**Background**

A young company builds bagging lines for feed mills. At the end of each line, people still stack sacks of bran by hand. The company needs a four-axis column palletizing robot, complete with its bag gripper. The first five must be working in customers' mills within nine months. After that it expects to sell 60 a year.

**Goals**

- Carry 100 kg besides the gripper. Today's bags weigh 25 to 50 kg.
- Stack 360 bags an hour.
- Handle bags up to 500 mm wide, 800 mm long and 80 to 200 mm thick.
- Place bag centres anywhere from 1,050 to 1,800 mm from the column's axis, up to 130° to either side of straight ahead.
- Build loads from a 150 mm pallet to 1,650 mm above the floor.
- Last for 8 million bags.

**Constraints**

- Overall height at most 3,750 mm. The base fits within 950 × 950 mm, supply leads excepted, on a 200 mm concrete slab.
- At most 1,250 kg, moved by forklift or crane.
- Supply: 400 V three-phase with 7.3 kW for the drives, and air at 5 to 7 bar.
- Indoors, in constant bran dust.
- Bags wait on a roller table with rollers at 90 mm pitch. The gaps between them are 40 mm and open at both sides.
- The tool face follows ISO 9409-1-160-6-M10, so that other grippers fit.
- If the power, a motor or a brake fails, the loaded arm must not drop more than 500 mm. The bag must stay held if power or air fails.
- The robot, without its control cabinet, should cost no more than €30,000 to build.

The designer's answer:

**What 100 kg at full stretch means**

I estimate the gripper at 61 kg, so 161 kg hangs from the wrist. I give the arm 2,000 mm of reach to leave room for setting up. There, payload and gripper make 161 × 9.81 × 2.0 = 3.2 kN·m about the column, and the arms' own weight brings that to about 4.5 kN·m. At 360 bags an hour, each cycle has 10 s.

**Keeping weight off the joints**

An arm with a horizontal shoulder would hold 161 × 9.81 × 1.8 = 2.8 kN·m at the brief's reach, all day. A beam sliding through the column needs 750 mm of stroke, which sticks out behind when drawn in, and its guides lie in the dust.

I choose a folding arm on a vertical lift. Slew, elbow and wrist all turn about vertical axes, so their motors only accelerate the load. An upper arm of 1,100 mm, a forearm of 900 mm and an elbow that swings ±125° cover 940 to 2,000 mm.

**Turning the column**

Stations lie within 130°, so I need no slip ring: ±150° is enough and the leads can twist. A hollow cycloidal reducer carries the column on its own bearings. Its 60 mm cable tube passes twelve leads and an air hose.

The 15 N·m motor drives through 34.86 × 80/28 = 99.6:1. It gives 15 × 99.6 × 0.8 ≈ 1,190 N·m rated, and 3,500 N·m peak. The loaded arm's inertia is about 870 kg·m² by estimate, so peak torque reaches 90°/s in 1.57 × 870 / 3,500 = 0.4 s.

Past the range, a lug meets one of two polyurethane blocks of 710 cm³. At an assumed 1.8 J/cm³ each takes 1,280 J, against an estimated 1,070 J.

**Lifting, and not falling**

Carriage, arms and gripper come to about 225 kg. An 86 kg counterweight inside the column leaves (325 − 86) × 9.81 = 2,340 N with payload. The motor gives 15 × 2 × 2π / 0.04 × 0.87 = 4,100 N through a 2:1 belt and a ball screw of 40 mm lead. Without a counterweight the load is 3,190 N, and the reserve for acceleration falls from 1,760 to 910 N. Balancing all 225 kg needs eleven more 50 mm slabs, or 550 mm of stack. Beyond the 1,800 mm stroke, only about 270 mm is left between the column's ends and the weight's fittings.

The load puts 2,340 × 0.04 / 2π = 15 N·m on the screw. The motor's 20 N·m brake holds 40 N·m there through the belt, and a second brake on the screw's tail holds 25 N·m without it. An encoder on the tail is compared with the motor's, and 5 mm of difference drops both brakes.

Neither brake helps if the ball nut loses its balls: 325 − 86 = 239 kg would drop. A steel catch nut is therefore clamped under the ball nut's flange and follows the thread with 1 mm of play. It takes in one whole turn, 40 mm, and reaches 30 mm lower than the ball nut's screws alone would. Risers of 30 mm under the two lower buffers keep it off the screw's tail support, and the stroke stays 1,800 mm.

**A column that can be welded from inside**

The column is a box of 430 × 300 × 8 mm: a folded channel closed by a front plate. An open channel lets the welder fit the cable shelf and stays before the front goes on. At a hand hole, 4.5 kN·m gives about 6 MPa in bending, so bending is no worry. The slew's torque round the holes is still to be worked out. Two size 35 rails sit on bars milled after welding. With the arm straight, about 4.1 kN·m acts on the carriage, or 4.1 / 0.28 / 2 = 7.3 kN per rail block. The slew's peak torque adds up to 3.5 / 0.33 / 2 = 5.3 kN.

**Arms and their drives**

Both arms are closed S355 boxes with the motors standing in them. The elbow's 7.16 N·m motor on a 121:1 reducer gives 690 N·m. It must run at 2,985 rpm for 148°/s, above its rated 2,000 rpm. The wrist has 82 N·m from 400 W. The upper arm's hatch has round ends, and scallops in the carriage's cheeks lead the stress past the weld ends.

**Taking a bag off rollers**

Suction struggles with dusty woven sacks, and side clamps let heavy ones sag. I use two combs of eight 16 mm stainless tines at 90 mm pitch, which pass between the rollers with 12 mm on each side. If a tine's 61 N share sits right at its tip, the thread root sees 61 × 197 / 244 = 49 MPa.

Half the payload at the tips asks 490 × 0.13 = 64 N·m of a jaw. Air at 5 bar gives 151 N·m, and an end-position lock in the cylinder adds 194 N·m, so at rest a shut jaw holds without air. A piloted non-return valve in each cylinder's closing port keeps the air in, and its hand vent lets it out to free a jammed jaw. A guided cylinder presses the bag from above.

**Sixty a year without tooling**

Castings would need patterns, which cost weeks and money that 60 machines a year and a €30,000 aim do not allow. The structure is therefore laser-cut, folded or sawn steel, welded, with only the working faces machined afterwards. Shafts, hubs and the smaller rings are turned. Covers are sheet steel. Reducers, servos, screw, rails, cylinders and pillow blocks are bought, and the three large servos share one 130 mm flange.

**Leads and dust**

The leads twist over 1,007 mm between two rubber grips, about 150° a metre. Those for lift and arm are plugged on a shelf in the column. A drag chain takes the arm's leads down the side, and a bow carries four lines over the elbow. Two coil round the wrist in 4.6 turns, which half a turn of the tool closes to a radius of 109 mm. That leaves the inner one about 1 mm from the tool face's rim, so the coil needs another turn.

Sheet covers hide the rails but leave two 32 mm slots for the carriage. The rail blocks are therefore sealed and can be greased through plugs.

**Building and servicing it**

The base is anchored with the slew gearing on it. The slew motor goes on next, and the column is lowered over it onto dowels. Rails, carriage, screw and counterweight follow, then the top plate with the lift drive and sheave. The upper arm, elbow drive, forearm, wrist drive and gripper bolt on in turn. Four hand holes in the column's front and two in the drum reach the leads. Fork pockets on the base serve for moving.

**Check against the brief**

- Payload of 100 kg: met for lift force, 2,340 of 4,100 N. The joints' bearings are to be tested in the hardest slew stop.
- 360 bags an hour: to be tested. Two 130° slews, 2.4 m of lifting and the jaws take about 8 s before the lift's ramps. Four slew ramps at peak torque heat the motor like 3,500 × √(4 × 0.4 / 10) = 1,400 N·m, above its 1,190, so at full load they must be longer.
- Bag size: met. The jaws are 554 mm apart inside, and the press works from 66 to over 220 mm above the tines. The combs support 646 mm of an 800 mm bag.
- Reach and angle: met, 940 to 2,000 mm and ±150°.
- Load height: met. The opening tines sweep down to 65 mm above the floor at the bottom of the lift and 1,865 mm at the top.
- 8 million bags: to be tested. In the steelwork the hatch is the tightest spot, with an estimated stress range of 66 MPa against 73 MPa allowed. That margin is too thin for an estimate, so the stress must be calculated in detail. The wear of ropes, belt and bearings is open.
- Height and base: met, 3,380 mm and 850 × 850 mm. The pull of the ten M16 anchors on the 200 mm slab has yet to be calculated.
- Mass: the budget is 950 kg, and adding up the links gives nearer 1,060 kg. Either meets the limit; to be weighed. Crane lifting is missed, since the one lug sits at the column's side and the robot would hang askew. It needs two lugs in line with the centre of gravity when the arm is folded, and a spreader beam. To be worked out are where that centre lies, how the lugs reach it past the rail covers and the drag chain, as the column's sides end 150 mm in front of the axis, and what their welds carry. Until then the robot is moved by forklift only.
- Supply: not shown. 2.3 + 3.1 + 1.5 + 0.4 = 7.3 kW is shaft power, and losses come on top. The draw over a cycle must be worked out.
- Dust: to be tested, because of the slots. Bran dust can also explode: the buyer must name the zone, and motors, brakes and switches must be rated for it.
- Roller table: met for width, with 16 mm tines in 40 mm gaps. They dip 38 mm below the bag, and the buyer must confirm that this depth is free.
- Tool face: met. Screws, dowel, the 100 mm recess and the 200 mm rim follow the standard. A rim of 180 mm would leave the leads' coil more room, but miss the standard by 20 mm and make other grippers centre in the recess.
- Drop of at most 500 mm: to be tested. I estimate 400 mm from full speed downward. If the ball nut itself fails, the catch nut takes the load after 1 mm, and the brakes hold the screw as before.
- Bag held without power or air: met at rest, where the lock alone gives 194 N·m against 64 from the payload and up to 36 from the press. To be tested in the hardest slew stop, where I estimate 240 N·m and the trapped air must help: 194 + 151 = 345 N·m against 240 + 36 = 276. With a non-return valve only at the valve island, a burst hose would leave the lock alone, so each jaw cylinder has its own in the closing port.
- First five in nine months: to be tested. No piece waits for a pattern or a mould, but delivery times of the bought parts are still to be asked.
- Cost: not costed; quotes must be added up before release. Tool-free steelwork and shared motor flanges serve it.

The two crane lugs, their spreader beam and the coil's extra turn are not yet in the model, which still has the single lug and 4.6 turns.

design.py (build123d, millimetres) builds the pieces and their assembly, and ends with product, the parts list, where each made piece names the folder of its shop programs. Part 1 of 6:

FILE: design.py
"""Four-axis column bag palletizer: slewing column, counterweighted ball-screw lift, folding arm, wrist and tine gripper."""

import functools
import math

from build123d import *


# Axes
UPPER_ARM, FOREARM = 1100, 900  # slew axis to elbow, elbow to wrist
BASE_TURN, ELBOW_POSE = 16, 48  # the base against the column; the forearm against straight
SLEW_SWING, ELBOW_SWING, WRIST_SWING = 150, 125, 180  # each way
LIFT_DOWN, LIFT_UP = 340, 1460

# Base
BASE_W, BASE_T, BASE_HOLE = 850, 15, 480
ANCHORS = [(x, y) for y in (-390, 390) for x in (-230, 0, 230)] + [(x, y) for x in (-390, 390) for y in (-120, 120)]
TUBE_W, TUBE_H, TUBE_WALL, TUBE_R = 120, 80, 5, 10  # hollow section of the fork pockets and the cable duct
POCKET_L, POCKET_PITCH = 140, (710, 630)
DRUM_D, DRUM_T, DRUM_TOP, SEAM_GAP, SEAM_AT = 580, 8, 407, 1, 160
RIM_T, RIM_BORE = 10, 544
DRUM_HATCHES, DRUM_HATCH_Z = (80, 120), 150
DRUM_HATCH, DRUM_COVER, DRUM_COVER_PITCH = (30, 170), (37, 210), (33.5, 190)  # degrees wide and high
RIBS, RIB_T, RIB_TOE, RIB_NOSE, RIB_TIE = 9, 6, 248, 130, 205
DECK_T, DECK_Z, DECK_HOLE, SEAT_DEPTH = 20, 265, 66, 2.5
DECK_DRAINS, DECK_WINDOW, DECK_WINDOW_R, DECK_WINDOWS = (530, 3), 100, 200, 6
STOP_W, STOP_T, STOP_H, STOP_PAST = 100, 30, 118, 1  # the lug meets a buffer so many degrees past the range
STOP_BUFFER, STOP_BUFFER_AT = (80, 105), (224, 11)  # wide and high; its radius and its height over the deck
STOP_LUG_Y, STOP_LUG_T, STOP_LUG_H, STOP_BOLT_PITCH = 223, 80, 144, (84, 40)
STOP_HEAD, STOP_NECK, STOP_TAPER, STOP_PLAY = (120, 20), 40, 16, 2
DUCT_Z, DUCT_X, DUCT_L, SOCKET_PLATE_T = 170, 270, 50, 6
SIGNAL_AT, AIR_Z, UNION_D, UNION_ENDS = 40, 110, 14, (-22, 24)  # the second duct and the air's inlet
SOCKET_CUT, SOCKET_PITCH, SOCKET_H, HOOD_H = (82, 36), (103, 32), 28, 56  # heavy-duty connector, size 16B
BASE_EARTH, LUG_L, LUG_PALM = (35, 31), 20, 1.5

# Slew joint
RV_OUT_D, RV_CASE_D, RV_FLANGE_D, RV_BORE = 260, 300, 347, 75  # cycloidal reducer RV-200C
RV_FLANGE, RV_H, RV_INPUT_TOP, RV_RATIO = (65, 95), 105, 110, 34.86
RV_OUT_BOLTS, RV_CASE_BOLTS, GEAR_BOLTS = (194, 9), (324, 8, 22.5), (104, 6)
GEAR_M, GEAR_TEETH, PINION_TEETH, GEAR_W, GEAR_BORE, BACKLASH = 2, 80, 28, 20, 88, 0.1
PINION_W, PINION_HUB_D, PINION_HUB_H, PINION_HOLE, KEYWAY_R = 24, 44, 16, 66, 0.5
CABLE_TUBE_D, CABLE_TUBE_BORE, CABLE_TUBE_L, COLLAR_D, COLLAR_H = 70, 60, 169, 90, 8
SEAL_D, SEAL_H = 90, 10
HOME_SENSOR, SENSOR_L, LONG_SENSOR_L, SENSOR_GAP, COLUMN_EARTH = (0, -203), 65, 85, 2, (36, -203)
SLEW_LIMITS, SLEW_LIMIT_LEAD_Z = [(-87, 184), (87, 184)], 497  # each comes over the stop half a degree past the range
SLEW_GREASE, SLEW_DRAIN = [(76, -116), (-76, -116)], (73, 27)  # nipple and relief plug behind the motor's cover; the drain under the deck
TUBE_SEAL, SLEW_SEAL, ELBOW_SEAL = (86, 2, COLLAR_H / 2), (295, 3, 100), (186, 2, 60)  # O-rings: bore, cord and height
DECK_SEAT_D, RING_BORE, RING_D = RV_OUT_D + 0.15, RV_CASE_D + 0.15, RV_FLANGE_D - 0.2  # milled spigots, with their play
DECK_R = DRUM_D / 2 - DRUM_T - 0.1
RV_Z = DECK_Z + DECK_T - SEAT_DEPTH
SLEW_MOTOR_Y = -GEAR_M * (GEAR_TEETH + PINION_TEETH) / 2
STOP_MITRE = (180 - SLEW_SWING - STOP_PAST) / 2
STOP_BUFFER_L = 2 * STOP_BUFFER_AT[0] * math.tan(math.radians(STOP_MITRE)) - STOP_T / math.cos(math.radians(STOP_MITRE))

# Turntable and column
TABLE_D, TABLE_T, TABLE_Z, FOOT_T = 550, 19, 421, 19  # both are faced from plate of 20
POINTER_W, POINTER_H = 26, 38
FOOT_BOLT_R, FOOT_BOLT_ANGLES = 255, (9, 23, 68, -9, -23, -53)  # on the right, and mirrored on the left
FOOT_WINDOW, FOOT_NOTCH = (380, -125, 20), (170, -222)  # width and its edges in y
COLUMN_W, COLUMN_D, COLUMN_T, COLUMN_BEND = 430, 300, 8, 10
TOP_Z, TOP_T, TOP_LIP = 3000, 19, 13
MOTOR_WINDOW, HAND_HOLE, HAND_HOLE_Z = (170, 340), (180, 240), (920, 1550, 1960, 2810)
GUSSET_W, GUSSET_H, GUSSET_T = 50, 70, 12
LUG_Z, LUG_OUT, LUG_R, LUG_HOLE, LUG_T = 2856, 65, 42, 36, 12
TOP_BAR, TOP_BAR_L, TOP_BOLT_Y, LUG_RIB_L, LUG_RIB_PITCH = 25, 240, (-90, 0, 90), 260, 72
TOP_BAR_H, TOP_PROUD, TOP_DOWEL_Y, LEDGE_X, LEDGE_L = 23, 1, 45, 108, 40  # the top plate lies on faced bars and ledges
COVER_W, COVER_H, COVER_D, SHEET_T, SHEET_BEND = 240, 365, 90, 1.5, 3
COVER_SCREW_PITCH = (204, 270)
VENT_L, VENT_W, VENT_ANGLE, VENT_ROWS, VENT_PITCH, VENT_X = 28, 4, 55, 8, 36, 11
RATING_PLATE, RATING_Z, WARNING_PLATE, WARNING_Z, LABEL_T = (290, 280), 1270, (390, 250), 963, 1
FOOT_Z = TABLE_Z + TABLE_T
COLUMN_Z = FOOT_Z + FOOT_T
TOP_UNDER = TOP_Z - TOP_T
COLUMN_H = TOP_UNDER - TOP_PROUD - COLUMN_Z
SIDE_X, FRONT_Y = COLUMN_W / 2, COLUMN_D / 2
TOP_BAR_X = SIDE_X - COLUMN_T - TOP_BAR / 2

# Leads in the column
TWIST_D, TWIST_Z, TWIST_TOP, STAY_Z, STAY_T, STAY_FOOT = 70, 480, 1300, (860, 1260), 8, 110  # the leads twist between a grip in the deck and one on this tube
GRIP_FLANGE, GRIP_H = (76, 3), 14
LEADS = {  # diameter; radius and angle in the grips
    "wrist encoder": (7, 22, 18), "elbow motor": (10, 22, 54), "air": (8, 22, 90), "lift encoder": (7, 22, 126), "slew encoder": (7, 22, 162),
    "slew motor": (11, 22, 198), "lift motor": (11, 22, 234), "valves": (7, 22, 270), "elbow encoder": (7, 22, 306), "wrist motor": (8, 22, 342),
    "switches": (8, 7, 135), "screw brake": (5, 7, 255), "earth": (5, 7, 15)}
SOCKET_LEADS = [("lift motor", "wrist motor", "screw brake", "slew motor", "earth", "elbow motor"), ("elbow encoder", "wrist encoder", "valves", "switches", "lift encoder", "slew encoder")]
CABLE_BAR_X, CABLE_BAR_Y, CABLE_BAR_Z, CABLE_BAR_T = (-190, 102), -42, 1580, 5  # a shelf on which the leads are plugged
SHELF_ROWS, SHELF_PITCH, SHELF_ENDS, SHELF_NOSE_Z, SHELF_KEY = (-62, -108), 40, (-30, 60), 9, 3
SHELF_PLACES = {  # row and column
    "wrist encoder": (0, 2), "elbow motor": (0, 1), "air": (0, 0), "lift encoder": (0, -1),
    "wrist motor": (1, 2), "elbow encoder": (1, 1), "valves": (1, 0), "lift motor": (1, -1), "screw brake": (1, -2)}
SHELF_CODES = {  # the connector's size and the angle of its key: no plug goes into another's socket
    "lift motor": (23, 0), "elbow motor": (23, 80), "wrist motor": (23, 120), "lift encoder": (17, 0), "elbow encoder": (17, 80), "wrist encoder": (17, 120),
    "valves": (12, 0), "screw brake": (12, 120)}
PANEL_THREAD = {23: 25, 17: 20, 12: 16}  # by the connector's size; the pitch is 1.5
BOX_AT, BOX_BODY, BOX_SCREW_Y, BOX_PORT_PITCH, BOX_PORT_L = (-150, -92), (64, 94, 22), 41, (20, 24), 30
LEAD_HOLE = 16

# Lift guides and screw
RAIL_X, RAIL_Z, RAIL_L, RAIL_PITCH, RAIL_W, RAIL_H = 165, 545, 2400, 80, 34, 29  # profile rail, size 35
BLOCK_W, BLOCK_L, BLOCK_H, BLOCK_BOLTS, BLOCK_PITCH, BLOCK_NIPPLE = 70, 112, 55, (50, 50), 280, (48, 43)
PAD_W, PAD_STOCK, PAD_T = 50, 15, 12
SCREW_Y, SCREW_D, SCREW_LEAD = 205, 50, 40
NUT_D, NUT_FLANGE_D, NUT_FLANGE_T, NUT_FLATS, NUT_L, NUT_PCD = 82, 118, 18, 92, 150, 100  # DIN 69051 nut, hole pattern 2
CATCH_NUT = (80, 10, 40)  # its hub across, its flange and its length, one turn of the screw
GREASE_TUBE_L = 140
SUPPORT_Z, SUPPORT_T, SUPPORT_W, SUPPORT_EAR, SUPPORT_BOSS, SUPPORT_BOLT_X, SUPPORT_DOWEL_X = 730, 30, 230, 45, 56, 100, 78
TAIL_FLOAT, TAIL_BALL = 2, 7  # the tail bearing floats each way, for the weldment's tolerance and the screw's warmth
BRAKE_D, BRAKE_H, BRAKE_BORE, BRAKE_BOLTS, BRAKE_JOURNAL, BRAKE_HUB, HUB_THREAD = 104, 50, 40, (94, 3, 90), 20, (-26, -4), 16  # under the tail support
ENCODER_D, ENCODER_CASE, ENCODER_LEAD_Z, ENCODER_BOLTS, ENCODER_SPRING = 50, (-40, -6), -12, (68, 2, 90), 1  # the screw's own encoder; z from the brake's back
ENCODER_BORE, ENCODER_SHAFT_D, ENCODER_COLLAR, ENCODER_SET_Z = 12, 20, (28, 10), -46
TAIL_BEARING, THRUST_BEARING, SHEAVE_BEARING = (30, 62, 16), (40, 80, 18), (25, 52, 15)  # 6206, 7208, 6205
HOUSING_D, HOUSING_FLANGE_D, HOUSING_FLANGE_T, HOUSING_DROP, HOUSING_FLOOR, CAP_T, CAP_GAP = 100, 130, 6, 53, 10, 11, 1
HOUSING_BOLTS, LOCKNUT_H = (115, 6), 9
LIFT_BUFFER, BUFFER_AT, BUFFER_BAR, BUFFER_BAR_L = (70, 70, 16), (150, 254), 50, 140  # across, long and its stud
BUFFER_RISER = 30  # under the lower buffers, which stop the carriage before the catch nut meets the tail support
LIMIT_X, LIMIT_PAST = -120, 5  # the switches trip so far past the range, some 50 before the upper buffers and 20 before the lower
BELT_PITCH, BELT_W, SMALL_TEETH, LARGE_TEETH, PULLEY_Z, PULLEY_W, PULLEY_BORE = 8, 30, 24, 48, 3029, 38, 30  # HTD 8M
BELT_BACK, PULLEY_CAP_D, PULLEY_CAP_T = 2.4, 34, 4
LIFT_MOTOR_X = -157
STOOL_L, STOOL_H, STOOL_T, STOOL_Y, STOOL_BOLT_X, MOTOR_PLATE_T = 136, 72, 20, 76, 45, 12
STOOL_COVER_SCREWS = [(y, STOOL_H / 2) for y in (-STOOL_Y, STOOL_Y)]
GUARD_X, GUARD_W, GUARD_H, GUARD_FOOT, GUARD_SCREW_Y = (-84, 74), 134, 74, 24, (-40, 40)
PAD_Y = FRONT_Y + PAD_T
RAIL_HOLES = [RAIL_PITCH * (k + 0.5) - RAIL_L / 2 for k in range(RAIL_L // RAIL_PITCH)]
THRUST_Z = TOP_Z - HOUSING_DROP + HOUSING_FLOOR
THRUST_TOP = THRUST_Z + 2 * THRUST_BEARING[2]
THRUST_CAP_Z = TOP_Z + HOUSING_FLANGE_T + CAP_GAP
TAIL_Z = SUPPORT_Z + TAIL_FLOAT
ENCODER_Z = SUPPORT_Z - BRAKE_H

# Rail covers
SHROUD_Y, SHROUD_LAP, SHROUD_MID_W, SHROUD_SLOT = 300, 40, 178, 32
SHROUD_PROUD, SHROUD_RETURN, SHROUD_FOOT = 30, 45, 25  # the middle one is a channel whose web stands in front of the others
SHROUD_SCREW_Y, SHROUD_SCREW_X, SHROUD_SCREWS, SHROUD_PITCH = 125, 70, 6, 460
TRAY_T, TRAY_FLANGE, TRAY_FLANGE_W, TRAY_SCREW_X, CLINCH_HOLE = 3, 40, 140, 50, 6.4
STRAP_L, STRAP_PLAY, STRAP_SCREW_Z, SERVICE_HOLE = 400, 0.5, (20, 180), 32
SHROUD_Z = COLUMN_Z + BUFFER_BAR
SHROUD_L = TOP_UNDER - 2 - SHROUD_Z
SHROUD_HOLES = [SHROUD_L / 2 + SHROUD_PITCH * (k - (SHROUD_SCREWS - 1) / 2) for k in range(SHROUD_SCREWS)]

# Counterweight and its sheave
ROPE_X, ROPE_PITCH, ROPE_D, ROPE_HOLE = 36, 24, 6, 16
SHEAVE_Y, SHEAVE_Z, SHEAVE_R, SHEAVE_RIM, SHEAVE_W = 170, 3195, 110, 5, 50
STAND_W, STAND_T, STAND_Y, STAND_H, STAND_FOOT_W, STAND_FOOT_T = 72, 6, (-40, 126), 78, 120, 8
AXLE_HEAD_D, AXLE_CAP_T = 34, 6
STAND_BOLTS, TIE_HOLES = [(x, y) for x in (-49, 49) for y in (5, 108)], [(-48, 64), (48, 64)]
HOOD_T, HOOD_BEND, HOOD_BACK, HOOD_FRONT, HOOD_TOP, HOOD_SLANT, HOOD_END = 2, 12, 48, 304, 3315, 70, 3190
HOOD_TAB, HOOD_SCREW_IN, HOOD_BACK_SCREWS, HOOD_FRONT_SCREW = 28, 18, (3070, 3190), 3210
SLAB, SLAB_T, SLABS, YOKE_T, WEIGHT_Z = (280, 140), 50, 6, 20, 2180
SLAB_NOTCH = (42, 75, 20)  # round the leads' tube: half its width at the root and at the mouth, and where it widens
GUIDE_D, GUIDE_X, TIE_X, BUSH_D, BUSH_FLANGE = 20, 115, 65, 28, (36, 4)
WEIGHT_LOCK = (80, 45)  # for transport and for a change of ropes, an M12 rod hangs the weight from the top plate
BUSH_RECESS, BUSH_Z = BUSH_FLANGE[0] + 0.5, YOKE_T - BUSH_FLANGE[1] - 0.1
WEIGHT_Y = SHEAVE_Y - SHEAVE_R
WEIGHT_TOP = WEIGHT_Z + 2 * YOKE_T + SLABS * SLAB_T
ROPES = [ROPE_X - ROPE_PITCH / 2, ROPE_X + ROPE_PITCH / 2]
GUIDES = [(ROPE_X - GUIDE_X, WEIGHT_Y), (ROPE_X + GUIDE_X, WEIGHT_Y)]
GLANDS, GLAND_D = [(155, -118), (110, -118)], 32

# Cable chain and its trough
TROUGH_Z, TROUGH_L, TROUGH_W, TROUGH_T, TROUGH_LEGS, TROUGH_NOTCH = 613, 1340, 85, 2, (110, 70), 38
TROUGH_SCREW_Y, TROUGH_SCREW_Z = 0, (80, 470, 860, 1250)
CHAIN_X, CHAIN_Y, CHAIN_R, CHAIN_W, CHAIN_T, CHAIN_LINK, CHAIN_SIDE, CHAIN_PIN = 260, -75, 125, 72, 30, 45, 3, 8
CHAIN_FIXED_Z, CHAIN_MOVING_Z, CHAIN_LOOP_Z, CHAIN_BOLT_X, CHAIN_BOLT_DROP = 1910, 1290, 975, 13, 20
EXIT_Z, SLOT_L, SLOT_W, LANE, LANE_H = 1966, 78, 40, 11, 16  # with its slit grommet out, a slot passes every plug
CAP_Z, CAP_W, CAP_L, CAP_FLANGE, CAP_SCREW_Y = 2014, 92, 80, 30, (-66, -26)
BRACKET_T, BRACKET_H, BRACKET_WEB_X, BRACKET_SCREW_X, EAR_X = 4, 40, 226, (148, 172), 185  # above the ball nut's nipple and below the saddle's screws
TROUGH_Y = CHAIN_Y - CHAIN_T / 2 - TROUGH_T

# Carriage
CARRIAGE_Z, SADDLE_Z, SADDLE_L, SADDLE_W, SADDLE_T = 1320, 1186, 400, 88, 18
CHEEK_X, CHEEK_T, CHEEK_Y, HORN_Y = 95, 20, 304, 352
UPPER_SCALLOP, LOWER_SCALLOP, LOWER_SCALLOP_R, CHEEK_TOE = 40, 20, 36, 15
STRIKER, STRIKER_T = (95, 75), 10
NUT_PLATE_Z, NUT_PLATE_T, NUT_PLATE_Y, NUT_TONGUE = 1240, 20, (156, 270, 295), 140
FACE_Y, FACE_W, FACE_H, FACE_T, ARM_BOLT_Z = 380, 260, 300, 18, (-115, 115)
ARM_BOLTS, ARM_DOWELS = [(x, z) for x in (-82, -30, 30, 82) for z in ARM_BOLT_Z], [(0, z) for z in ARM_BOLT_Z]
SADDLE_Y = PAD_Y + BLOCK_H
SADDLE_X = CHEEK_X + CHEEK_T + SADDLE_W / 2
ROOT_Y = FACE_Y + 2 * FACE_T

# Upper arm and elbow
ARM_R, ARM_Z, ARM_H, ARM_FLOOR_T, ARM_WALL_T, ARM_ROOF_T = 120, 1230, 180, 10, 4, 6
ARM_HATCH, ARM_LID_H, ARM_LID_FLANGE, ARM_LID_SCREW_X, LID_T = (-185, 78, 75), 90, 20, (-165, -62, 41), 2  # the hatch's ends and half its width
ARM_DRAINS, SPOT = [(x, y) for x in (-600, -140) for y in (-95, 95)], 1  # the reducers' seats are faced so deep
ARM_SLOT_Y, ARM_SLOT_Z, GROMMET_D = 520, 1345, 32
BOW_LEADS = {"wrist motor": (1, 1), "wrist encoder": (-1, 1), "valves": (1, -1), "air": (-1, -1)}  # layer and side in the bow over the elbow
BOW_PITCH, BOW_APEX = 8.8, 200  # the bow's two tangents meet so far above the hood
BOW_PLACES = {name: (layer * BOW_PITCH / 2, side * BOW_PITCH / 2) for name, (layer, side) in BOW_LEADS.items()}
ELBOW_OUT_D, ELBOW_CASE_D, ELBOW_FLANGE_D, ELBOW_FLANGE, ELBOW_H, ELBOW_RATIO = 160, 190, 222, (28, 52), 84, 121  # RV-80E
ELBOW_CASE_BOLTS, ELBOW_OUT_BOLTS, ELBOW_PILOT, ELBOW_SPIGOT, HUB_T, SPIGOT_H = (204, 16, 11.25), (139, 12), 62, 170, 13, 16
ELBOW_CAVITY, ELBOW_ROOM, ELBOW_GREASE_Z, HUB_SEAL = 38, 38, 34, (115, 3)  # the grease enters the seat from the side, and drains through the hub
ELBOW_BUFFER, ELBOW_BUFFER_PLATE, ELBOW_BUFFER_PITCH, ELBOW_BUFFER_R, ELBOW_BUFFER_DROP = (100, 80, 100), 12, 50, 180, 54  # wide, high and long; under the upper arm
ELBOW_BLOCK, ELBOW_STOP, ELBOW_STOP_PAST = (100, 40, 100), (100, 25, 95), 2
ELBOW_LIMITS = [(-99, -100), (-99, 100)]  # the block comes under each a degree and a half past the range
ELBOW_ZERO_Z, ELBOW_ZERO_D = 1202, 10  # with the arm straight, a pin goes through the buffers' block into the seat
ARM_L = UPPER_ARM - ROOT_Y

# Forearm and wrist
FORE_Z, FORE_H, FORE_R, WRIST_R = 972, 150, 95, 78
FORE_FLOOR_T, FORE_WALL_T, FORE_ROOF_T, FORE_ENTRY = 8, 3, 10, 520
CLAMP_X, CLAMP_BOLT_Y, CLAMP_T = 395, 20, 1.5
FORE_HATCH, FORE_LID_D, FORE_LID_BOLTS = 158, 184, (171, 6, 30)
HATCH_X, HATCH, HATCH_LID, HATCH_PITCH, HOSE_EXIT = 745, (130, 76), (160, 104), (144, 90), 779
WRIST_FLANGE_D, WRIST_CASE_D, WRIST_OUT_D, WRIST_PILOT, WRIST_RATIO = 145, 124, 100, 32, 81  # RV-20E with its motor flange
WRIST_FLANGE, WRIST_H, WRIST_CAVITY, WRIST_BOLTS, WRIST_OUT_BOLTS = (27, 47), 76, 26, (135, 16, 11.25), (70, 6)
TOOL_D, TOOL_T, TOOL_RECESS, TOOL_RECESS_H, TOOL_BOLTS, TOOL_DOWEL = 200, 16, 100, 8, (160, 6, 30), (80, 0)  # ISO 9409-1-160-6-M10
TOOL_HUB_D, TOOL_HUB_H = 110, 28
WRIST_ZERO_D, WRIST_ZERO_R, WRIST_ZERO_AT = 6, 80, (135, 240)  # holes for a pin, in the forearm and in the tool flange
FORE_TOP = FORE_Z + FORE_H
ELBOW_Z = FORE_TOP - SPOT + HUB_T
WRIST_Z = FORE_Z + SPOT - WRIST_FLANGE[1]
TOOL_Z = WRIST_Z - TOOL_HUB_H

# Gripper
DECKPLATE, DECKPLATE_T, DECKPLATE_RECESS, BEAM_BOLT_X, TONGUE = (230, 300), 10, 6, 90, (235, 110)
COIL_TRAY_D, COIL_TURNS, COIL_PITCH, COIL_END, COIL_CLAMP = 290, 4, 8.3, 75, 132  # the leads leave the coil at that angle, and are clamped so far on
BEAM_L, BEAM_W, BEAM_H, BEAM_Y, BEAM_CAP_T = 630, 40, 60, 130, 4
BEAM_VOID, BEAM_VOID_Z, BEAM_PEG_L = (15, 16), (-17, 17), 10
JAW_X, JAW_SHAFT_D, JAW_ARM_Y, JAW_ARM_T, JAW_SWING = 190, 20, 190, 15, 64
PILLOW_H, PILLOW_PITCH, PILLOW_FOOT, PILLOW_RING_W, RING_SCREW_Y = 33.3, 95, 14, 31, -12.3  # UCP204
CRANK, CRANK_LEAN, CRANK_PIN, CRANK_BUSH, PIVOT_SHOULDER = 100, 10, 16, 20, 38  # with the jaw shut, the crank stands nearly square to its cylinder
JAW_BAR, JAW_BAR_L, JAW_BAR_AT = 30, 670, (12, -68)
TINES, TINE_PITCH, TINE_D, TINE_ANGLE, TINE_BEND, TINE_TAIL, TINE_THREAD, TINE_CHAMFER = 8, 90, 16, 50, 32, 38, 110, 2
TINE_OUT, TINE_DROP, TINE_TIP = 95, 360, -130  # room for a sack 550 wide, or 495 with the tines drawn in on their threads
CYLINDER_W, CYLINDER_L, CYLINDER_EYE, CYLINDER_STROKE, CYLINDER_SHUT, EYE_W = 75, 241, 32, 100, 374, 21  # ISO 15552 with eye MP6
CYLINDER_BORE, CYLINDER_TIES, REAR_CAP, FRONT_CAP, END_LOCK = 63, 56.5, 30, 50, (30, 20)
PRESS_BODY, PRESS_BOLTS, PRESS_STROKE, PRESS_PLATE, PRESS_T, KEY_HOLE = (112, 48, 198), (78, 26), 160, (220, 420), 3, 22  # it clamps sacks from 70 to 220 thick
BRIDGE, BRIDGE_T, BRIDGE_BOLTS = (210, 56), 6, (188, 36)
VALVE_AT, VALVE_BODY, VALVE_BOLT_Y, VALVE_FEED = (198, -35), (56, 100, 40), 58, (13, 11)
BEAM_Z = TOOL_Z - DECKPLATE_T - BEAM_H / 2
JAW_Z = BEAM_Z - BEAM_H / 2 - PILLOW_H
CRANK_AT = (CRANK * math.sin(math.radians(CRANK_LEAN)), CRANK * math.cos(math.radians(CRANK_LEAN)))
CYLINDER_OUT = CYLINDER_SHUT + CYLINDER_STROKE
CYLINDER_TILT = math.degrees(math.asin((JAW_Z + CRANK_AT[1] - BEAM_Z) / CYLINDER_OUT))
PIVOT_X, PIVOT_Z = JAW_X + CRANK_AT[0] - CYLINDER_OUT * math.cos(math.radians(CYLINDER_TILT)), BEAM_Z
TINE_Y = [TINE_PITCH * (k - (TINES - 1) / 2) for k in range(TINES)]

# Servo motors: standard flanges 130 and 60
FRAME_130 = dict(side=130, body=118, flange=12, pilot=110, pcd=145, bolt=8, shaft=22, out=55, key=6, cap=34, socket=23)
SLEW_SERVO = dict(FRAME_130, stator=200, brake=56)
LIFT_SERVO = dict(FRAME_130, stator=116, brake=146, draw=8)
ELBOW_SERVO = dict(FRAME_130, stator=125, brake=43, draw=8)
WRIST_SERVO = dict(side=60, body=58, flange=7, pilot=50, pcd=70, bolt=5, shaft=14, out=30, key=5, cap=24, socket=12, stator=84, brake=0, draw=5)
MOTOR_LABEL, MOTOR_LABEL_AT = (24, 42), (18, 238)  # on the lift motor
SOCKET_OUT, PLUG_REACH, PLUG_TAIL, SMALL_PLUG_L, SHAFT_PLAY = 8, 44, 40, 24, 0.02

# Metric fasteners
PITCH = {4: 0.7, 5: 0.8, 6: 1, 8: 1.25, 10: 1.5, 12: 1.75, 16: 2}
CLEAR = {4: 4.5, 5: 5.5, 6: 6.6, 8: 9, 10: 11, 12: 13.5, 16: 17.5}
HEAD = {4: 7, 5: 8.5, 6: 10, 8: 13, 10: 16, 12: 18, 16: 24}
COUNTERBORE = {10: (18, 11)}  # DIN 974-1: diameter and depth
KEY = {4: 3, 5: 4, 6: 5, 8: 6, 10: 8, 12: 10, 16: 14}
BUTTON = {4: (7.6, 2.2), 5: (9.5, 2.75), 6: (10.5, 3.3)}
NUT = {8: (13, 6.8), 10: (16, 8.4), 12: (18, 10.8), 16: (24, 14.8)}
LOCK_NUT = {8: 9.2, 10: 11.4, 16: 19.6}
WASHER, WIDE_WASHER = {8: (8.4, 16, 1.6), 10: (10.5, 20, 2), 16: (17, 30, 3)}, {8: (8.4, 24, 2), 10: (10.5, 30, 2.5)}
GLAND = {2: (1.55, 2.7), 3: (2.35, 4)}  # an O-ring's room, deep and wide: squeezed 22%, filled to 75%
LEAD_IN, KEY_DEPTH = 0.5, 0.47  # chamfer at a seat's mouth; a keyway's depth over its width
SLIP, MILLED_SLIP = 0.04, 0.1  # play of a spigot, off its diameter: in a turned or bored seat, and in a large milled one

CUT = Mode.SUBTRACT
CENTRE = [(0, 0)]
X, Y, Z = Vector(1, 0, 0), Vector(0, 1, 0), Vector(0, 0, 1)


# Patterns and features


def polar(r, angle):
    return r * math.cos(math.radians(angle)), r * math.sin(math.radians(angle))


def circle_of(pcd, count, start=0):
    return [polar(pcd / 2, start + 360 * k / count) for k in range(count)]


def corners(dx, dy):
    return [(x, y) for x in (-dx / 2, dx / 2) for y in (-dy / 2, dy / 2)]


def both(x, y=0):
    return [(-x, y), (x, y)]


def shifted(points, dx, dy):
    return [(x + dx, y + dy) for x, y in points]


def spot(u, v, w, axis):
    """The point that lies at (u, v) across an axis and at w along it."""
    return {"z": (u, v, w), "y": (u, w, v), "x": (w, u, v)}[axis]


def rod(d, a, b, at=CENTRE, axis="z", mode=Mode.ADD):
    with Locations(*[spot(u, v, (a + b) / 2, axis) for u, v in at]):
        Cylinder(d / 2, abs(b - a), rotation={"z": (0, 0, 0), "y": (90, 0, 0), "x": (0, 90, 0)}[axis], mode=mode)


def hole(d, a, b, at=CENTRE, axis="z"):
    rod(d, a, b, at, axis, CUT)


def blind_tap(m, mouth, floor, at=CENTRE, axis="z"):
    """A thread from mouth to floor, drilled three pitches deeper."""
    hole(m, mouth, floor, at, axis)
    hole(m - PITCH[m], floor, floor + math.copysign(3 * PITCH[m], floor - mouth), at, axis)


def seat(d, mouth, floor, at=CENTRE):
    """A fitting bore along z with a lead-in at its mouth."""
    hole(d, mouth, floor, at)
    with Locations(*[(x, y, mouth) for x, y in at]):
        Cone(d / 2 + LEAD_IN, d / 2, LEAD_IN, rotation=(180 * (floor < mouth), 0, 0), align=(Align.CENTER, Align.CENTER, Align.MIN), mode=CUT)


def block(x0, x1, y0, y1, z0, z1, mode=Mode.ADD):
    with Locations(((x0 + x1) / 2, (y0 + y1) / 2, (z0 + z1) / 2)):
        Box(abs(x1 - x0), abs(y1 - y0), abs(z1 - z0), mode=mode)


def rounding(before, corner, after, r):
    """Start, middle and end of the arc that rounds a corner."""
    u, v = (before - corner).normalized(), (after - corner).normalized()
    half = math.radians(u.get_angle(v)) / 2
    return corner + u * (r / math.tan(half)), corner + (u + v).normalized() * (r / math.sin(half) - r), corner + v * (r / math.tan(half))


def outline(*points):
    """A face through corners (x, y) or (x, y, radius)."""
    p = [Vector(q[0], q[1]) for q in points]
    turns = [rounding(p[k - 1], p[k], p[(k + 1) % len(p)], q[2]) if len(q) > 2 and q[2] else (p[k],) for k, q in enumerate(points)]
    edges = []
    for last, turn in zip(turns[-1:] + turns, turns):
        if (turn[0] - last[-1]).length > 1e-6:
            edges.append(Edge.make_line(last[-1], turn[0]))
        if len(turn) > 1:
            edges.append(Edge.make_three_point_arc(*turn))
    face = Face(Wire(edges))
    return face if face.normal_at().Z > 0 else -face


def rectangle(x0, x1, y0, y1, r=0):
    return outline((x0, y0, r), (x1, y0, r), (x1, y1, r), (x0, y1, r))


def folded(t, r, *points):
    """The section of a bent sheet that lies to the left of the points; r is the inside radius."""
    p = [Vector(q) for q in points]
    ways = [(b - a).normalized() for a, b in zip(p, p[1:])]
    near, far = [], []
    for q, u, v in zip(p, ways[:1] + ways, ways + ways[-1:]):
        turn, other = u.cross(v).Z, q + Z.cross(u + v) * (t / (1 + u.dot(v)))
        near.append((q.X, q.Y, 0 if abs(turn) < 1e-9 else r + t * (turn > 0)))
        far.append((other.X, other.Y, 0 if abs(turn) < 1e-9 else r + t * (turn < 0)))
    return outline(*near, *far[::-1])


def prism(face, a, b, axis="z", mode=Mode.ADD):
    """Extrudes a face from a to b along an axis: it is drawn in (x, y), (x, z) or (y, z)."""
    plane, way = {"z": (Plane.XY, Z), "y": (Plane.XZ, Y), "x": (Plane.YZ, X)}[axis]
    extrude(Pos(way * min(a, b)) * plane.location * face, abs(b - a), dir=way, mode=mode)


def chamfered(*points):
    """Corners (diameter, z) or (diameter, z, chamfer), with each chamfer as two corners."""
    p, path = [Vector(q[0] / 2, q[1]) for q in points], []
    for k, q in enumerate(points):
        path += [p[k] + (n - p[k]).normalized() * q[2] for n in (p[k - 1], p[(k + 1) % len(p)])] if len(q) > 2 else [p[k]]
    return [(2 * q.X, q.Y) for q in path]


def turned(*points, mode=Mode.ADD):
    """Revolves such corners about z."""
    revolve(Plane.XZ.location * outline(*[(d / 2, z) for d, z in chamfered(*points)]), Axis.Z, mode=mode)


def hexagon(flats):
    return outline(*circle_of(flats / math.cos(math.radians(30)), 6))


def oblong(length, width, at=(0, 0), angle=0):
    return Pos(*at) * Rot(0, 0, angle) * rectangle(-length / 2, length / 2, -width / 2, width / 2, width / 2)


def link(r0, r1, length):
    """Two circles on the x axis and their tangents."""
    angle = math.degrees(math.acos((r0 - r1) / length))
    (x0, y0), (x1, y1) = polar(r0, angle), polar(r1, angle)
    return Face(Wire([Edge.make_line((x0, -y0), (length + x1, -y1)), Edge.make_three_point_arc((length + x1, -y1), (length + r1, 0), (length + x1, y1)),
                      Edge.make_line((length + x1, y1), (x0, y0)), Edge.make_three_point_arc((x0, y0), (-r0, 0), (x0, -y0))]))


def gear_outline(teeth):
    """Involute teeth of 20 degrees, with a tooth on +x."""
    pitch = GEAR_M * teeth / 2
    base, tip, root = pitch * math.cos(math.radians(20)), pitch + GEAR_M, pitch - 1.25 * GEAR_M
    involute = lambda r: math.degrees(math.tan(a := math.acos(min(base / r, 1))) - a)
    half = lambda r: 90 / teeth - math.degrees(BACKLASH / 2 / pitch) + involute(pitch) - involute(r)
    edges = []
    for k in range(teeth):
        mid, step = 360 * k / teeth, 360 / teeth
        flanks = [[Vector(polar(r, mid + side * half(r))) for r in (root, pitch - GEAR_M / 2, pitch, pitch + GEAR_M / 2, tip)] for side in (-1, 1)]
        edges += [Edge.make_spline(flanks[0]), Edge.make_three_point_arc(flanks[0][-1], polar(tip, mid), flanks[1][-1]), Edge.make_spline(flanks[1][::-1]),
                  Edge.make_three_point_arc(flanks[1][0], polar(root, mid + step / 2), polar(root, mid + step - half(root)))]
    return Face(Wire(edges))


def keyway(d, width, a, b, r=0):
    """A DIN 6885 keyway toward +x in a bore."""
    prism(rectangle(0, d / 2 + KEY_DEPTH * width, -width / 2, width / 2, r), a, b, mode=CUT)


def ring_groove(bore, seal):
    """The groove for an O-ring, round a spigot that stands in that bore."""
    (depth, width), z = GLAND[seal[1]], seal[2]
    revolve(Plane.XZ.location * rectangle(bore / 2 - depth, bore / 2, z - width / 2, z + width / 2), Axis.Z, mode=CUT)


def named(name, shape):
    shape.label = name
    return shape


def piece(make):
    """Gives a piece the name of its function, and builds it once."""
    return functools.cache(lambda: named(make.__name__[5:].replace("_", " ").capitalize(), make()))


# Base


def hollow_section(length):
    with BuildPart() as p:
        with BuildSketch():
            RectangleRounded(TUBE_W, TUBE_H, TUBE_R)
            RectangleRounded(TUBE_W - 2 * TUBE_WALL, TUBE_H - 2 * TUBE_WALL, TUBE_R - TUBE_WALL, mode=CUT)
        extrude(amount=length)
    return p.part


@piece
def make_base_plate():
    with BuildPart() as p:
        with BuildSketch():
            RectangleRounded(BASE_W, BASE_W, 10)
            Circle(BASE_HOLE / 2, mode=CUT)
        extrude(amount=BASE_T)
        hole(18, 0, BASE_T, ANCHORS)
    return p.part


@piece
def make_fork_pocket():
    return hollow_section(POCKET_L)


def wall_patch(r0, r1, size, corner):
    """A patch of a round wall that lies across +x: so many degrees wide and so high, with round corners."""
    span, h = size
    with BuildPart() as p:
        revolve(Rot(0, 0, -span / 2) * Plane.XZ.location * rectangle(r0, r1, -h / 2, h / 2), Axis.Z, span)
        fillet([e for e in p.edges().filter_by(GeomType.LINE) if abs(e.length - (r1 - r0)) < 0.01], corner)
    return p.part


DRUM_SCREWS = [(hatch + a, DRUM_HATCH_Z + z) for hatch in DRUM_HATCHES for a, z in corners(*DRUM_COVER_PITCH)]  # angle and height


@piece
def make_drum():
    r, duct_z = DRUM_D / 2, DUCT_Z - BASE_T
    gap, window = math.degrees(SEAM_GAP / r), 2 * math.degrees(math.asin((TUBE_W / 2 + 0.1) / (r - DRUM_T)))
    hatch = wall_patch(r - 2 * DRUM_T, r + DRUM_T, DRUM_HATCH, 20)
    with BuildPart() as p:
        revolve(Rot(0, 0, SEAM_AT + gap / 2) * Plane.XZ.location * rectangle(r - DRUM_T, r, 0, DRUM_TOP - BASE_T), Axis.Z, 360 - gap)
        for a in (0, SIGNAL_AT):
            revolve(Rot(0, 0, a - window / 2) * Plane.XZ.location * rectangle(r - 2 * DRUM_T, r + DRUM_T, duct_z - TUBE_H / 2 - 0.1, duct_z + TUBE_H / 2 + 0.1), Axis.Z, window, mode=CUT)
        with Locations(*[Rot(0, 0, a) * Pos(0, 0, DRUM_HATCH_Z - BASE_T) for a in DRUM_HATCHES]):
            add(hatch, mode=CUT)  # to the reducer's screws, its drain and the leads
        for d, a, z in [*[(6, *q) for q in DRUM_SCREWS], (UNION_D, SIGNAL_AT, AIR_Z)]:
            with Locations(Rot(0, 0, a)):
                hole(d, r - 2 * DRUM_T, r + DRUM_T, [(0, z - BASE_T)], "x")
    return p.part


@piece
def make_drum_cover():
    r = DRUM_D / 2
    blank = wall_patch(r, r + LID_T, DRUM_COVER, 8)
    with BuildPart() as p:
        add(blank)
        for a, z in corners(*DRUM_COVER_PITCH):
            with Locations(Rot(0, 0, a)):
                hole(CLEAR[6], r - LID_T, r + 2 * LID_T, [(0, z)], "x")
    return p.part


@piece
def make_drum_rim():
    with BuildPart() as p:
        with BuildSketch():
            Circle(DRUM_D / 2)
            Circle(RIM_BORE / 2, mode=CUT)
            with Locations((0, -DRUM_D / 2)):
                Rectangle(4, 4, rotation=45, mode=CUT)  # the slew's zero
        extrude(amount=RIM_T)
    return p.part


@piece
def make_base_rib():
    wall, h = DECK_R, DECK_Z - BASE_T
    with BuildPart() as p:
        prism(outline((RIB_TOE, 0), (wall - 10, 0), (wall, 10), (wall, h - 10), (wall - 10, h), (RIB_NOSE, h), (RIB_NOSE, h - 20, 10)), 0, RIB_T)
        hole(12, 0, RIB_T, [(RIB_TIE, DUCT_Z - BASE_T)])  # for the tie that relieves the socket's leads
    return p.part


@piece
def make_deck():
    """It is welded all round to the drum, which takes the slew's torque in shear."""
    with BuildPart() as p:
        rod(2 * DECK_R, 0, DECK_T)
        seat(DECK_SEAT_D, DECK_T, DECK_T - SEAT_DEPTH)
        hole(DECK_HOLE, 0, DECK_T)
        hole(DECK_WINDOW, 0, DECK_T, circle_of(2 * DECK_WINDOW_R, RIBS)[:DECK_WINDOWS])  # to the case's screws
        hole(CLEAR[16], 0, DECK_T, circle_of(*RV_OUT_BOLTS))
        hole(10, 0, DECK_T, [SLEW_DRAIN])
        hole(9, 0, DECK_T, circle_of(*DECK_DRAINS))
    return p.part


@piece
def make_slew_stop():
    """A flat bar that stands on the deck, against the drum's wall, with a buffer on each face."""
    wall = math.sqrt(DECK_R ** 2 - STOP_T ** 2 / 4)
    with BuildPart() as p:
        block(wall - STOP_W, wall, -STOP_T / 2, STOP_T / 2, 0, STOP_H)
    return p.part


@piece
def make_stop_buffer():
    """Cellular polyurethane of 650 kg/m3, mitred so that stop and lug both bear flat on it; each side has 10 or more to bulge in.
    Its 710 cm3 take 1.8 J each at 70% of its length: 1280 J, against the 1070 J of the loaded arm at full speed."""
    (w, h), half = STOP_BUFFER, STOP_BUFFER_L / 2
    slant = w / 2 * math.tan(math.radians(STOP_MITRE))
    with BuildPart() as p:
        prism(outline((-w / 2, slant - half), (w / 2, -slant - half), (w / 2, half + slant), (-w / 2, half - slant)), 0, h)
    return p.part


@piece
def make_cable_duct():
    return hollow_section(DUCT_L)


@piece
def make_socket_plate():
    with BuildPart() as p:
        with BuildSketch():
            RectangleRounded(TUBE_W, TUBE_H, TUBE_R)
            RectangleRounded(*SOCKET_CUT, 3, mode=CUT)
        extrude(amount=SOCKET_PLATE_T)
        hole(4, 0, SOCKET_PLATE_T, corners(*SOCKET_PITCH))
        hole(6, 0, SOCKET_PLATE_T, [BASE_EARTH])
    return p.part


# Slew joint


def motor_bolts(servo):
    return circle_of(servo["pcd"], 4, 45)


FOOT_BOLTS = [q for a in FOOT_BOLT_ANGLES for q in both(*polar(FOOT_BOLT_R, a))]
STOP_BOLTS = shifted(corners(*STOP_BOLT_PITCH), 0, STOP_LUG_Y)
STOP_SLOT_Y = [STOP_LUG_Y + side * (STOP_LUG_T / 2 + STOP_PLAY) for side in (-1, 1)]
FOOT_DOWELS = [polar(FOOT_BOLT_R, a) for a in (16, 196)]
RING_H = TABLE_Z + SEAT_DEPTH - RV_Z - RV_FLANGE[1]


@piece
def make_cable_tube():
    with BuildPart() as p:
        turned((CABLE_TUBE_BORE, 0, 2), (COLLAR_D - SLIP, 0, 0.5), (COLLAR_D - SLIP, COLLAR_H, 0.5), (CABLE_TUBE_D, COLLAR_H),
               (CABLE_TUBE_D, CABLE_TUBE_L, 1.5), (CABLE_TUBE_BORE, CABLE_TUBE_L, 2))
        ring_groove(COLLAR_D, TUBE_SEAL)
    return p.part


@piece
def make_centre_gear():
    with BuildPart() as p:
        prism(gear_outline(GEAR_TEETH), 0, GEAR_W)
        seat(GEAR_BORE, 0, GEAR_W)
        hole(CLEAR[6], 0, GEAR_W, circle_of(*GEAR_BOLTS))
    return p.part


@piece
def make_slew_pinion():
    top = PINION_W + PINION_HUB_H
    with BuildPart() as p:
        prism(gear_outline(PINION_TEETH), 0, PINION_W)
        turned((0, PINION_W), (PINION_HUB_D + 2, PINION_W), (PINION_HUB_D, PINION_W + 1), (PINION_HUB_D, top, 1), (0, top))
        seat(FRAME_130["shaft"], top, 0)
        keyway(FRAME_130["shaft"], FRAME_130["key"], 0, top, KEYWAY_R)
        hole(6, 0, -PINION_HUB_D, [(0, top - PINION_HUB_H / 2)], "x")
    return p.part


@piece
def make_gear_ring():
    with BuildPart() as p:
        rod(RING_D, 0, RING_H)
        seat(RING_BORE, 0, RING_H)
        hole(CLEAR[12], 0, RING_H, circle_of(*RV_CASE_BOLTS))
    return p.part


@piece
def make_turntable():
    motor = [(0, SLEW_MOTOR_Y)]
    with BuildPart() as p:
        rod(TABLE_D, 0, TABLE_T)
        seat(RV_FLANGE_D, 0, SEAT_DEPTH)
        seat(SEAL_D, TABLE_T, TABLE_T - SEAL_H)
        hole(CABLE_TUBE_D + 4, 0, TABLE_T)
        seat(SLEW_SERVO["pilot"], TABLE_T, TABLE_T - 5, motor)
        hole(PINION_HOLE, 0, TABLE_T, motor)
        hole(8, 0, TABLE_T, shifted(motor_bolts(SLEW_SERVO), *motor[0]))
        hole(12, 0, TABLE_T, circle_of(*RV_CASE_BOLTS) + FOOT_BOLTS + [HOME_SENSOR, *SLEW_LIMITS])
        prism(rectangle(-STOP_NECK / 2 - STOP_PLAY, STOP_NECK / 2 + STOP_PLAY, *STOP_SLOT_Y, STOP_PLAY), 0, TABLE_T, mode=CUT)
        hole(16, 0, TABLE_T, STOP_BOLTS)
        blind_tap(4, -TABLE_D / 2, 9 - TABLE_D / 2, [(0, TABLE_T / 2)], "y")
        hole(6, 0, TABLE_T, [*SLEW_GREASE, COLUMN_EARTH])
        hole(10, 0, TABLE_T, FOOT_DOWELS)
    return p.part


@piece
def make_stop_lug():
    """Its head lies on the turntable, and its blade hangs through a slot, 8 clear of the drum's rim, to meet the buffers."""
    w, t = STOP_HEAD
    side = [(STOP_T / 2, -STOP_LUG_H), (STOP_T / 2, -TABLE_T - STOP_TAPER), (STOP_NECK / 2, -TABLE_T), (STOP_NECK / 2, 0), (w / 2, 0), (w / 2, t)]
    with BuildPart() as p:
        prism(outline(*side, *[(-x, z) for x, z in side[::-1]]), -STOP_LUG_T / 2, STOP_LUG_T / 2, "y")
        hole(CLEAR[16], 0, t, corners(*STOP_BOLT_PITCH))
    return p.part


@piece
def make_zero_pointer():
    with BuildPart() as p:
        prism(outline((-POINTER_W / 2, 0, 1), (POINTER_W / 2, 0, 1), (0, POINTER_H + 2, 1)), 0, SHEET_T)
        hole(CLEAR[4], 0, SHEET_T, [(0, TABLE_T / 2)])
    return p.part


# Column


@piece
def make_column_foot():
    (w, back, front), (notch, tip), (switch_x, switch_y), lug = FOOT_WINDOW, FOOT_NOTCH, SLEW_LIMITS[1], STOP_HEAD[0] / 2 + 2 * STOP_PLAY
    with BuildPart() as p:
        rod(TABLE_D, 0, FOOT_T)
        prism(outline((-w / 2, back, 12), (-notch / 2, back, 5), (-notch / 2, tip, 12), (notch / 2, tip, 12), (notch / 2, back, 5), (w / 2, back, 12),
                      (w / 2, front, 12), (50, front, 12), (50, 55, 20), (-50, 55, 20), (-50, front, 12), (-w / 2, front, 12)), 0, FOOT_T, mode=CUT)
        hole(CLEAR[12], 0, FOOT_T, FOOT_BOLTS)
        hole(10, 0, FOOT_T, FOOT_DOWELS)
        hole(GUIDE_D + 0.2, 0, FOOT_T, GUIDES)
        prism(oblong(2 * switch_x + 26, 26, (0, switch_y)), 0, FOOT_T, mode=CUT)
        prism(rectangle(-lug, lug, switch_y, TABLE_D), 0, FOOT_T, mode=CUT)  # round the stop lug's head
    return p.part


@piece
def make_column_shell():
    inner, (w, h) = SIDE_X - COLUMN_T, MOTOR_WINDOW
    shroud = [(SHROUD_SCREW_Y, SHROUD_Z - COLUMN_Z + z) for z in SHROUD_HOLES]
    with BuildPart() as p:
        prism(folded(COLUMN_T, COLUMN_BEND, (-SIDE_X, FRONT_Y), (-SIDE_X, -FRONT_Y), (SIDE_X, -FRONT_Y), (SIDE_X, FRONT_Y)), 0, COLUMN_H)
        prism(outline((-w / 2, 0), (w / 2, 0), (w / 2, h, 20), (-w / 2, h, 20)), -FRONT_Y, 0, "y", CUT)
        prism(oblong(SLOT_L, SLOT_W, (CHAIN_Y, EXIT_Z - COLUMN_Z), 90), inner, SIDE_X, "x", CUT)
        hole(6, -FRONT_Y, 0, shifted(corners(*COVER_SCREW_PITCH), 0, 1 + COVER_H / 2), "y")
        hole(5, -SIDE_X, SIDE_X, shroud, "x")
        hole(6, inner, SIDE_X, [(TROUGH_SCREW_Y, TROUGH_Z - COLUMN_Z + z) for z in TROUGH_SCREW_Z], "x")
        hole(5, inner, SIDE_X, [(y, CAP_Z - COLUMN_Z + CAP_FLANGE - 10) for y in CAP_SCREW_Y], "x")
    return p.part


LIMITS_Z = [SADDLE_Z + side * (SADDLE_L / 2 + STRIKER_T + travel + LIMIT_PAST) for side, travel in ((-1, LIFT_DOWN), (1, LIFT_UP))]

LEAD_HOLES = [*[(x, SLEW_LIMIT_LEAD_Z) for x, _ in SLEW_LIMITS], (LIMIT_X, SUPPORT_Z - BRAKE_H / 2), (LIMIT_X, ENCODER_Z + ENCODER_LEAD_Z)]
TRAY_SCREWS = both(TRAY_SCREW_X, SHROUD_Z - TRAY_FLANGE + 14)


@piece
def make_column_front():
    inner = SIDE_X - COLUMN_T
    with BuildPart() as p:
        with BuildSketch():
            add(rectangle(-inner, inner, 0, COLUMN_H))
            with Locations(*[(0, z - COLUMN_Z) for z in HAND_HOLE_Z]):
                RectangleRounded(*HAND_HOLE, 40, mode=CUT)  # behind the shrouds: to the leads and their plugs, the limit switches and the rope ends
        extrude(amount=COLUMN_T)
        hole(12, 0, COLUMN_T, [(LIMIT_X, z - COLUMN_Z) for z in LIMITS_Z])
        hole(6, 0, COLUMN_T, shifted(TRAY_SCREWS, 0, -COLUMN_Z))
        hole(LEAD_HOLE, 0, COLUMN_T, shifted(LEAD_HOLES, 0, -COLUMN_Z))
    return p.part


@piece
def make_rail_pad():
    with BuildPart() as p:
        block(-RAIL_L / 2, RAIL_L / 2, -PAD_W / 2, PAD_W / 2, 0, PAD_STOCK)
        block(-RAIL_L / 2, RAIL_L / 2, -PAD_W / 2, RAIL_W / 2, PAD_T, PAD_STOCK, CUT)
        hole(8, 0, PAD_T, [(x, 0) for x in RAIL_HOLES])
    return p.part


@piece
def make_support_pad():
    with BuildPart() as p:
        block(-SUPPORT_W / 2, SUPPORT_W / 2, -SUPPORT_T / 2, SUPPORT_T / 2, 0, PAD_T)
        hole(10, 0, PAD_T, both(SUPPORT_BOLT_X))
        hole(8, 0, PAD_T, both(SUPPORT_DOWEL_X))
    return p.part


@piece
def make_buffer_bar():
    """It carries a lower buffer's blow into the column's foot."""
    with BuildPart() as p:
        block(0, BUFFER_BAR_L, -BUFFER_BAR / 2, BUFFER_BAR / 2, 0, BUFFER_BAR)
        blind_tap(12, BUFFER_BAR, BUFFER_BAR - LIFT_BUFFER[2], [(BUFFER_AT[1] - FRONT_Y, 0)])
    return p.part


@piece
def make_buffer_riser():
    """It is screwed into the buffer bar in a lower buffer's place, and takes the buffer's stud."""
    d, _, stud = LIFT_BUFFER
    with BuildPart() as p:
        turned((0, -stud), (12, -stud, 1), (12, 0), (d, 0, 0.5), (d, BUFFER_RISER, 0.5), (0, BUFFER_RISER))
        blind_tap(12, BUFFER_RISER, BUFFER_RISER - stud - 2)
    return p.part


@piece
def make_top_bar():
    with BuildPart() as p:
        block(-TOP_BAR_L / 2, TOP_BAR_L / 2, -TOP_BAR / 2, TOP_BAR / 2, -TOP_BAR_H, 0)
        hole(12, -TOP_BAR_H, 0, [(y, 0) for y in TOP_BOLT_Y])
        hole(10, -TOP_BAR_H, 0, [(TOP_DOWEL_Y, 0)])
    return p.part


@piece
def make_top_ledge():
    with BuildPart() as p:
        block(-LEDGE_L / 2, LEDGE_L / 2, -TOP_BAR / 2, TOP_BAR / 2, -TOP_BAR_H, 0)
        hole(12, -TOP_BAR_H, 0)
    return p.part


@piece
def make_lug_rib():
    with BuildPart() as p:
        Box(LUG_RIB_L, TOP_BAR, TOP_BAR)
    return p.part


SHELF = {name: (column * SHELF_PITCH, SHELF_ROWS[k]) for name, (k, column) in SHELF_PLACES.items()}
BOX_SCREWS = [(0, -BOX_SCREW_Y), (0, BOX_SCREW_Y)]


@piece
def make_cable_bar():
    """The twisting leads end on it in sockets, clear of the counterweight; those to the lift and through the chain are plugged on."""
    (x0, x1), back = CABLE_BAR_X, COLUMN_T - FRONT_Y
    with BuildPart() as p:
        prism(outline((x0, back), (x1, back), (x1, CABLE_BAR_Y, 8), (x0, CABLE_BAR_Y, 8)), 0, CABLE_BAR_T)
        for name, (d, _) in SHELF_CODES.items():
            hole(PANEL_THREAD[d], 0, CABLE_BAR_T, [SHELF[name]])
        hole(UNION_D, 0, CABLE_BAR_T, [SHELF["air"]])
        hole(4, 0, CABLE_BAR_T, shifted(BOX_SCREWS, *BOX_AT))
    return p.part


@piece
def make_twist_tube():
    with BuildPart() as p:
        rod(TWIST_D, 0, TWIST_TOP - TWIST_Z)
        hole(DECK_HOLE, 0, TWIST_TOP - TWIST_Z)
    return p.part


@piece
def make_tube_stay():
    with BuildPart() as p:
        with BuildSketch():
            add(outline(*both(STAY_FOOT / 2, COLUMN_T - FRONT_Y), *both(TWIST_D / 2, -TWIST_D / 4)[::-1]))
            Circle(TWIST_D / 2 + 0.1, mode=CUT)
        extrude(amount=STAY_T)
        hole(8, 0, STAY_T, both(TWIST_D / 2 - 12, -TWIST_D))  # for the ties of the leads that run down again
    return p.part


@piece
def make_gusset():
    with BuildPart() as p:
        prism(outline((8, 0), (GUSSET_W, 0), (GUSSET_W, 10), (10, GUSSET_H), (0, GUSSET_H), (0, 8)), 0, GUSSET_T)
    return p.part


@piece
def make_lifting_lug():
    with BuildPart() as p:
        prism(outline((0, -LUG_R), (LUG_OUT + LUG_R, -LUG_R, LUG_R), (LUG_OUT + LUG_R, LUG_R, LUG_R), (0, LUG_R)), 0, LUG_T)
        hole(LUG_HOLE, 0, LUG_T, [(LUG_OUT, 0)])
    return p.part


LEDGES = both(LEDGE_X, FRONT_Y + TOP_BAR / 2)
TOP_BOLTS = [(x, y) for x in (-TOP_BAR_X, TOP_BAR_X) for y in TOP_BOLT_Y] + LEDGES
TOP_DOWELS = [(side * TOP_BAR_X, side * TOP_DOWEL_Y) for side in (-1, 1)]
STOOL_BOLTS = corners(2 * STOOL_BOLT_X, 2 * STOOL_Y)
GUARD_SCREWS = [(GUARD_X[1] + GUARD_FOOT - 9, y) for y in GUARD_SCREW_Y]


@piece
def make_top_plate():
    with BuildPart() as p:
        prism(rectangle(-SIDE_X - TOP_LIP, SIDE_X + TOP_LIP, -FRONT_Y - TOP_LIP, SHROUD_Y, 6), 0, TOP_T)
        seat(HOUSING_D, TOP_T, 0, [(0, SCREW_Y)])
        hole(ROPE_HOLE, 0, TOP_T, [(x, SHEAVE_Y + side * SHEAVE_R) for x in ROPES for side in (-1, 1)])
        hole(CLEAR[12], 0, TOP_T, TOP_BOLTS + [(ROPE_X + WEIGHT_LOCK[0], WEIGHT_Y - WEIGHT_LOCK[1])])
        hole(CLEAR[10], 0, TOP_T, GUIDES)
        hole(GLAND_D, 0, TOP_T, GLANDS)
        hole(12, 0, TOP_T, both(*BUFFER_AT))
        hole(10, 0, TOP_T, shifted(STOOL_BOLTS, LIFT_MOTOR_X, SCREW_Y) + TOP_DOWELS)
        hole(8, 0, TOP_T, shifted(circle_of(*HOUSING_BOLTS), 0, SCREW_Y) + shifted(STAND_BOLTS, ROPE_X, 0))
        hole(5, 0, TOP_T, shifted(GUARD_SCREWS, 0, SCREW_Y))
        blind_tap(5, SHROUD_Y, SHROUD_Y - 10, both(SHROUD_SCREW_X, TOP_T / 2), "y")
    return p.part
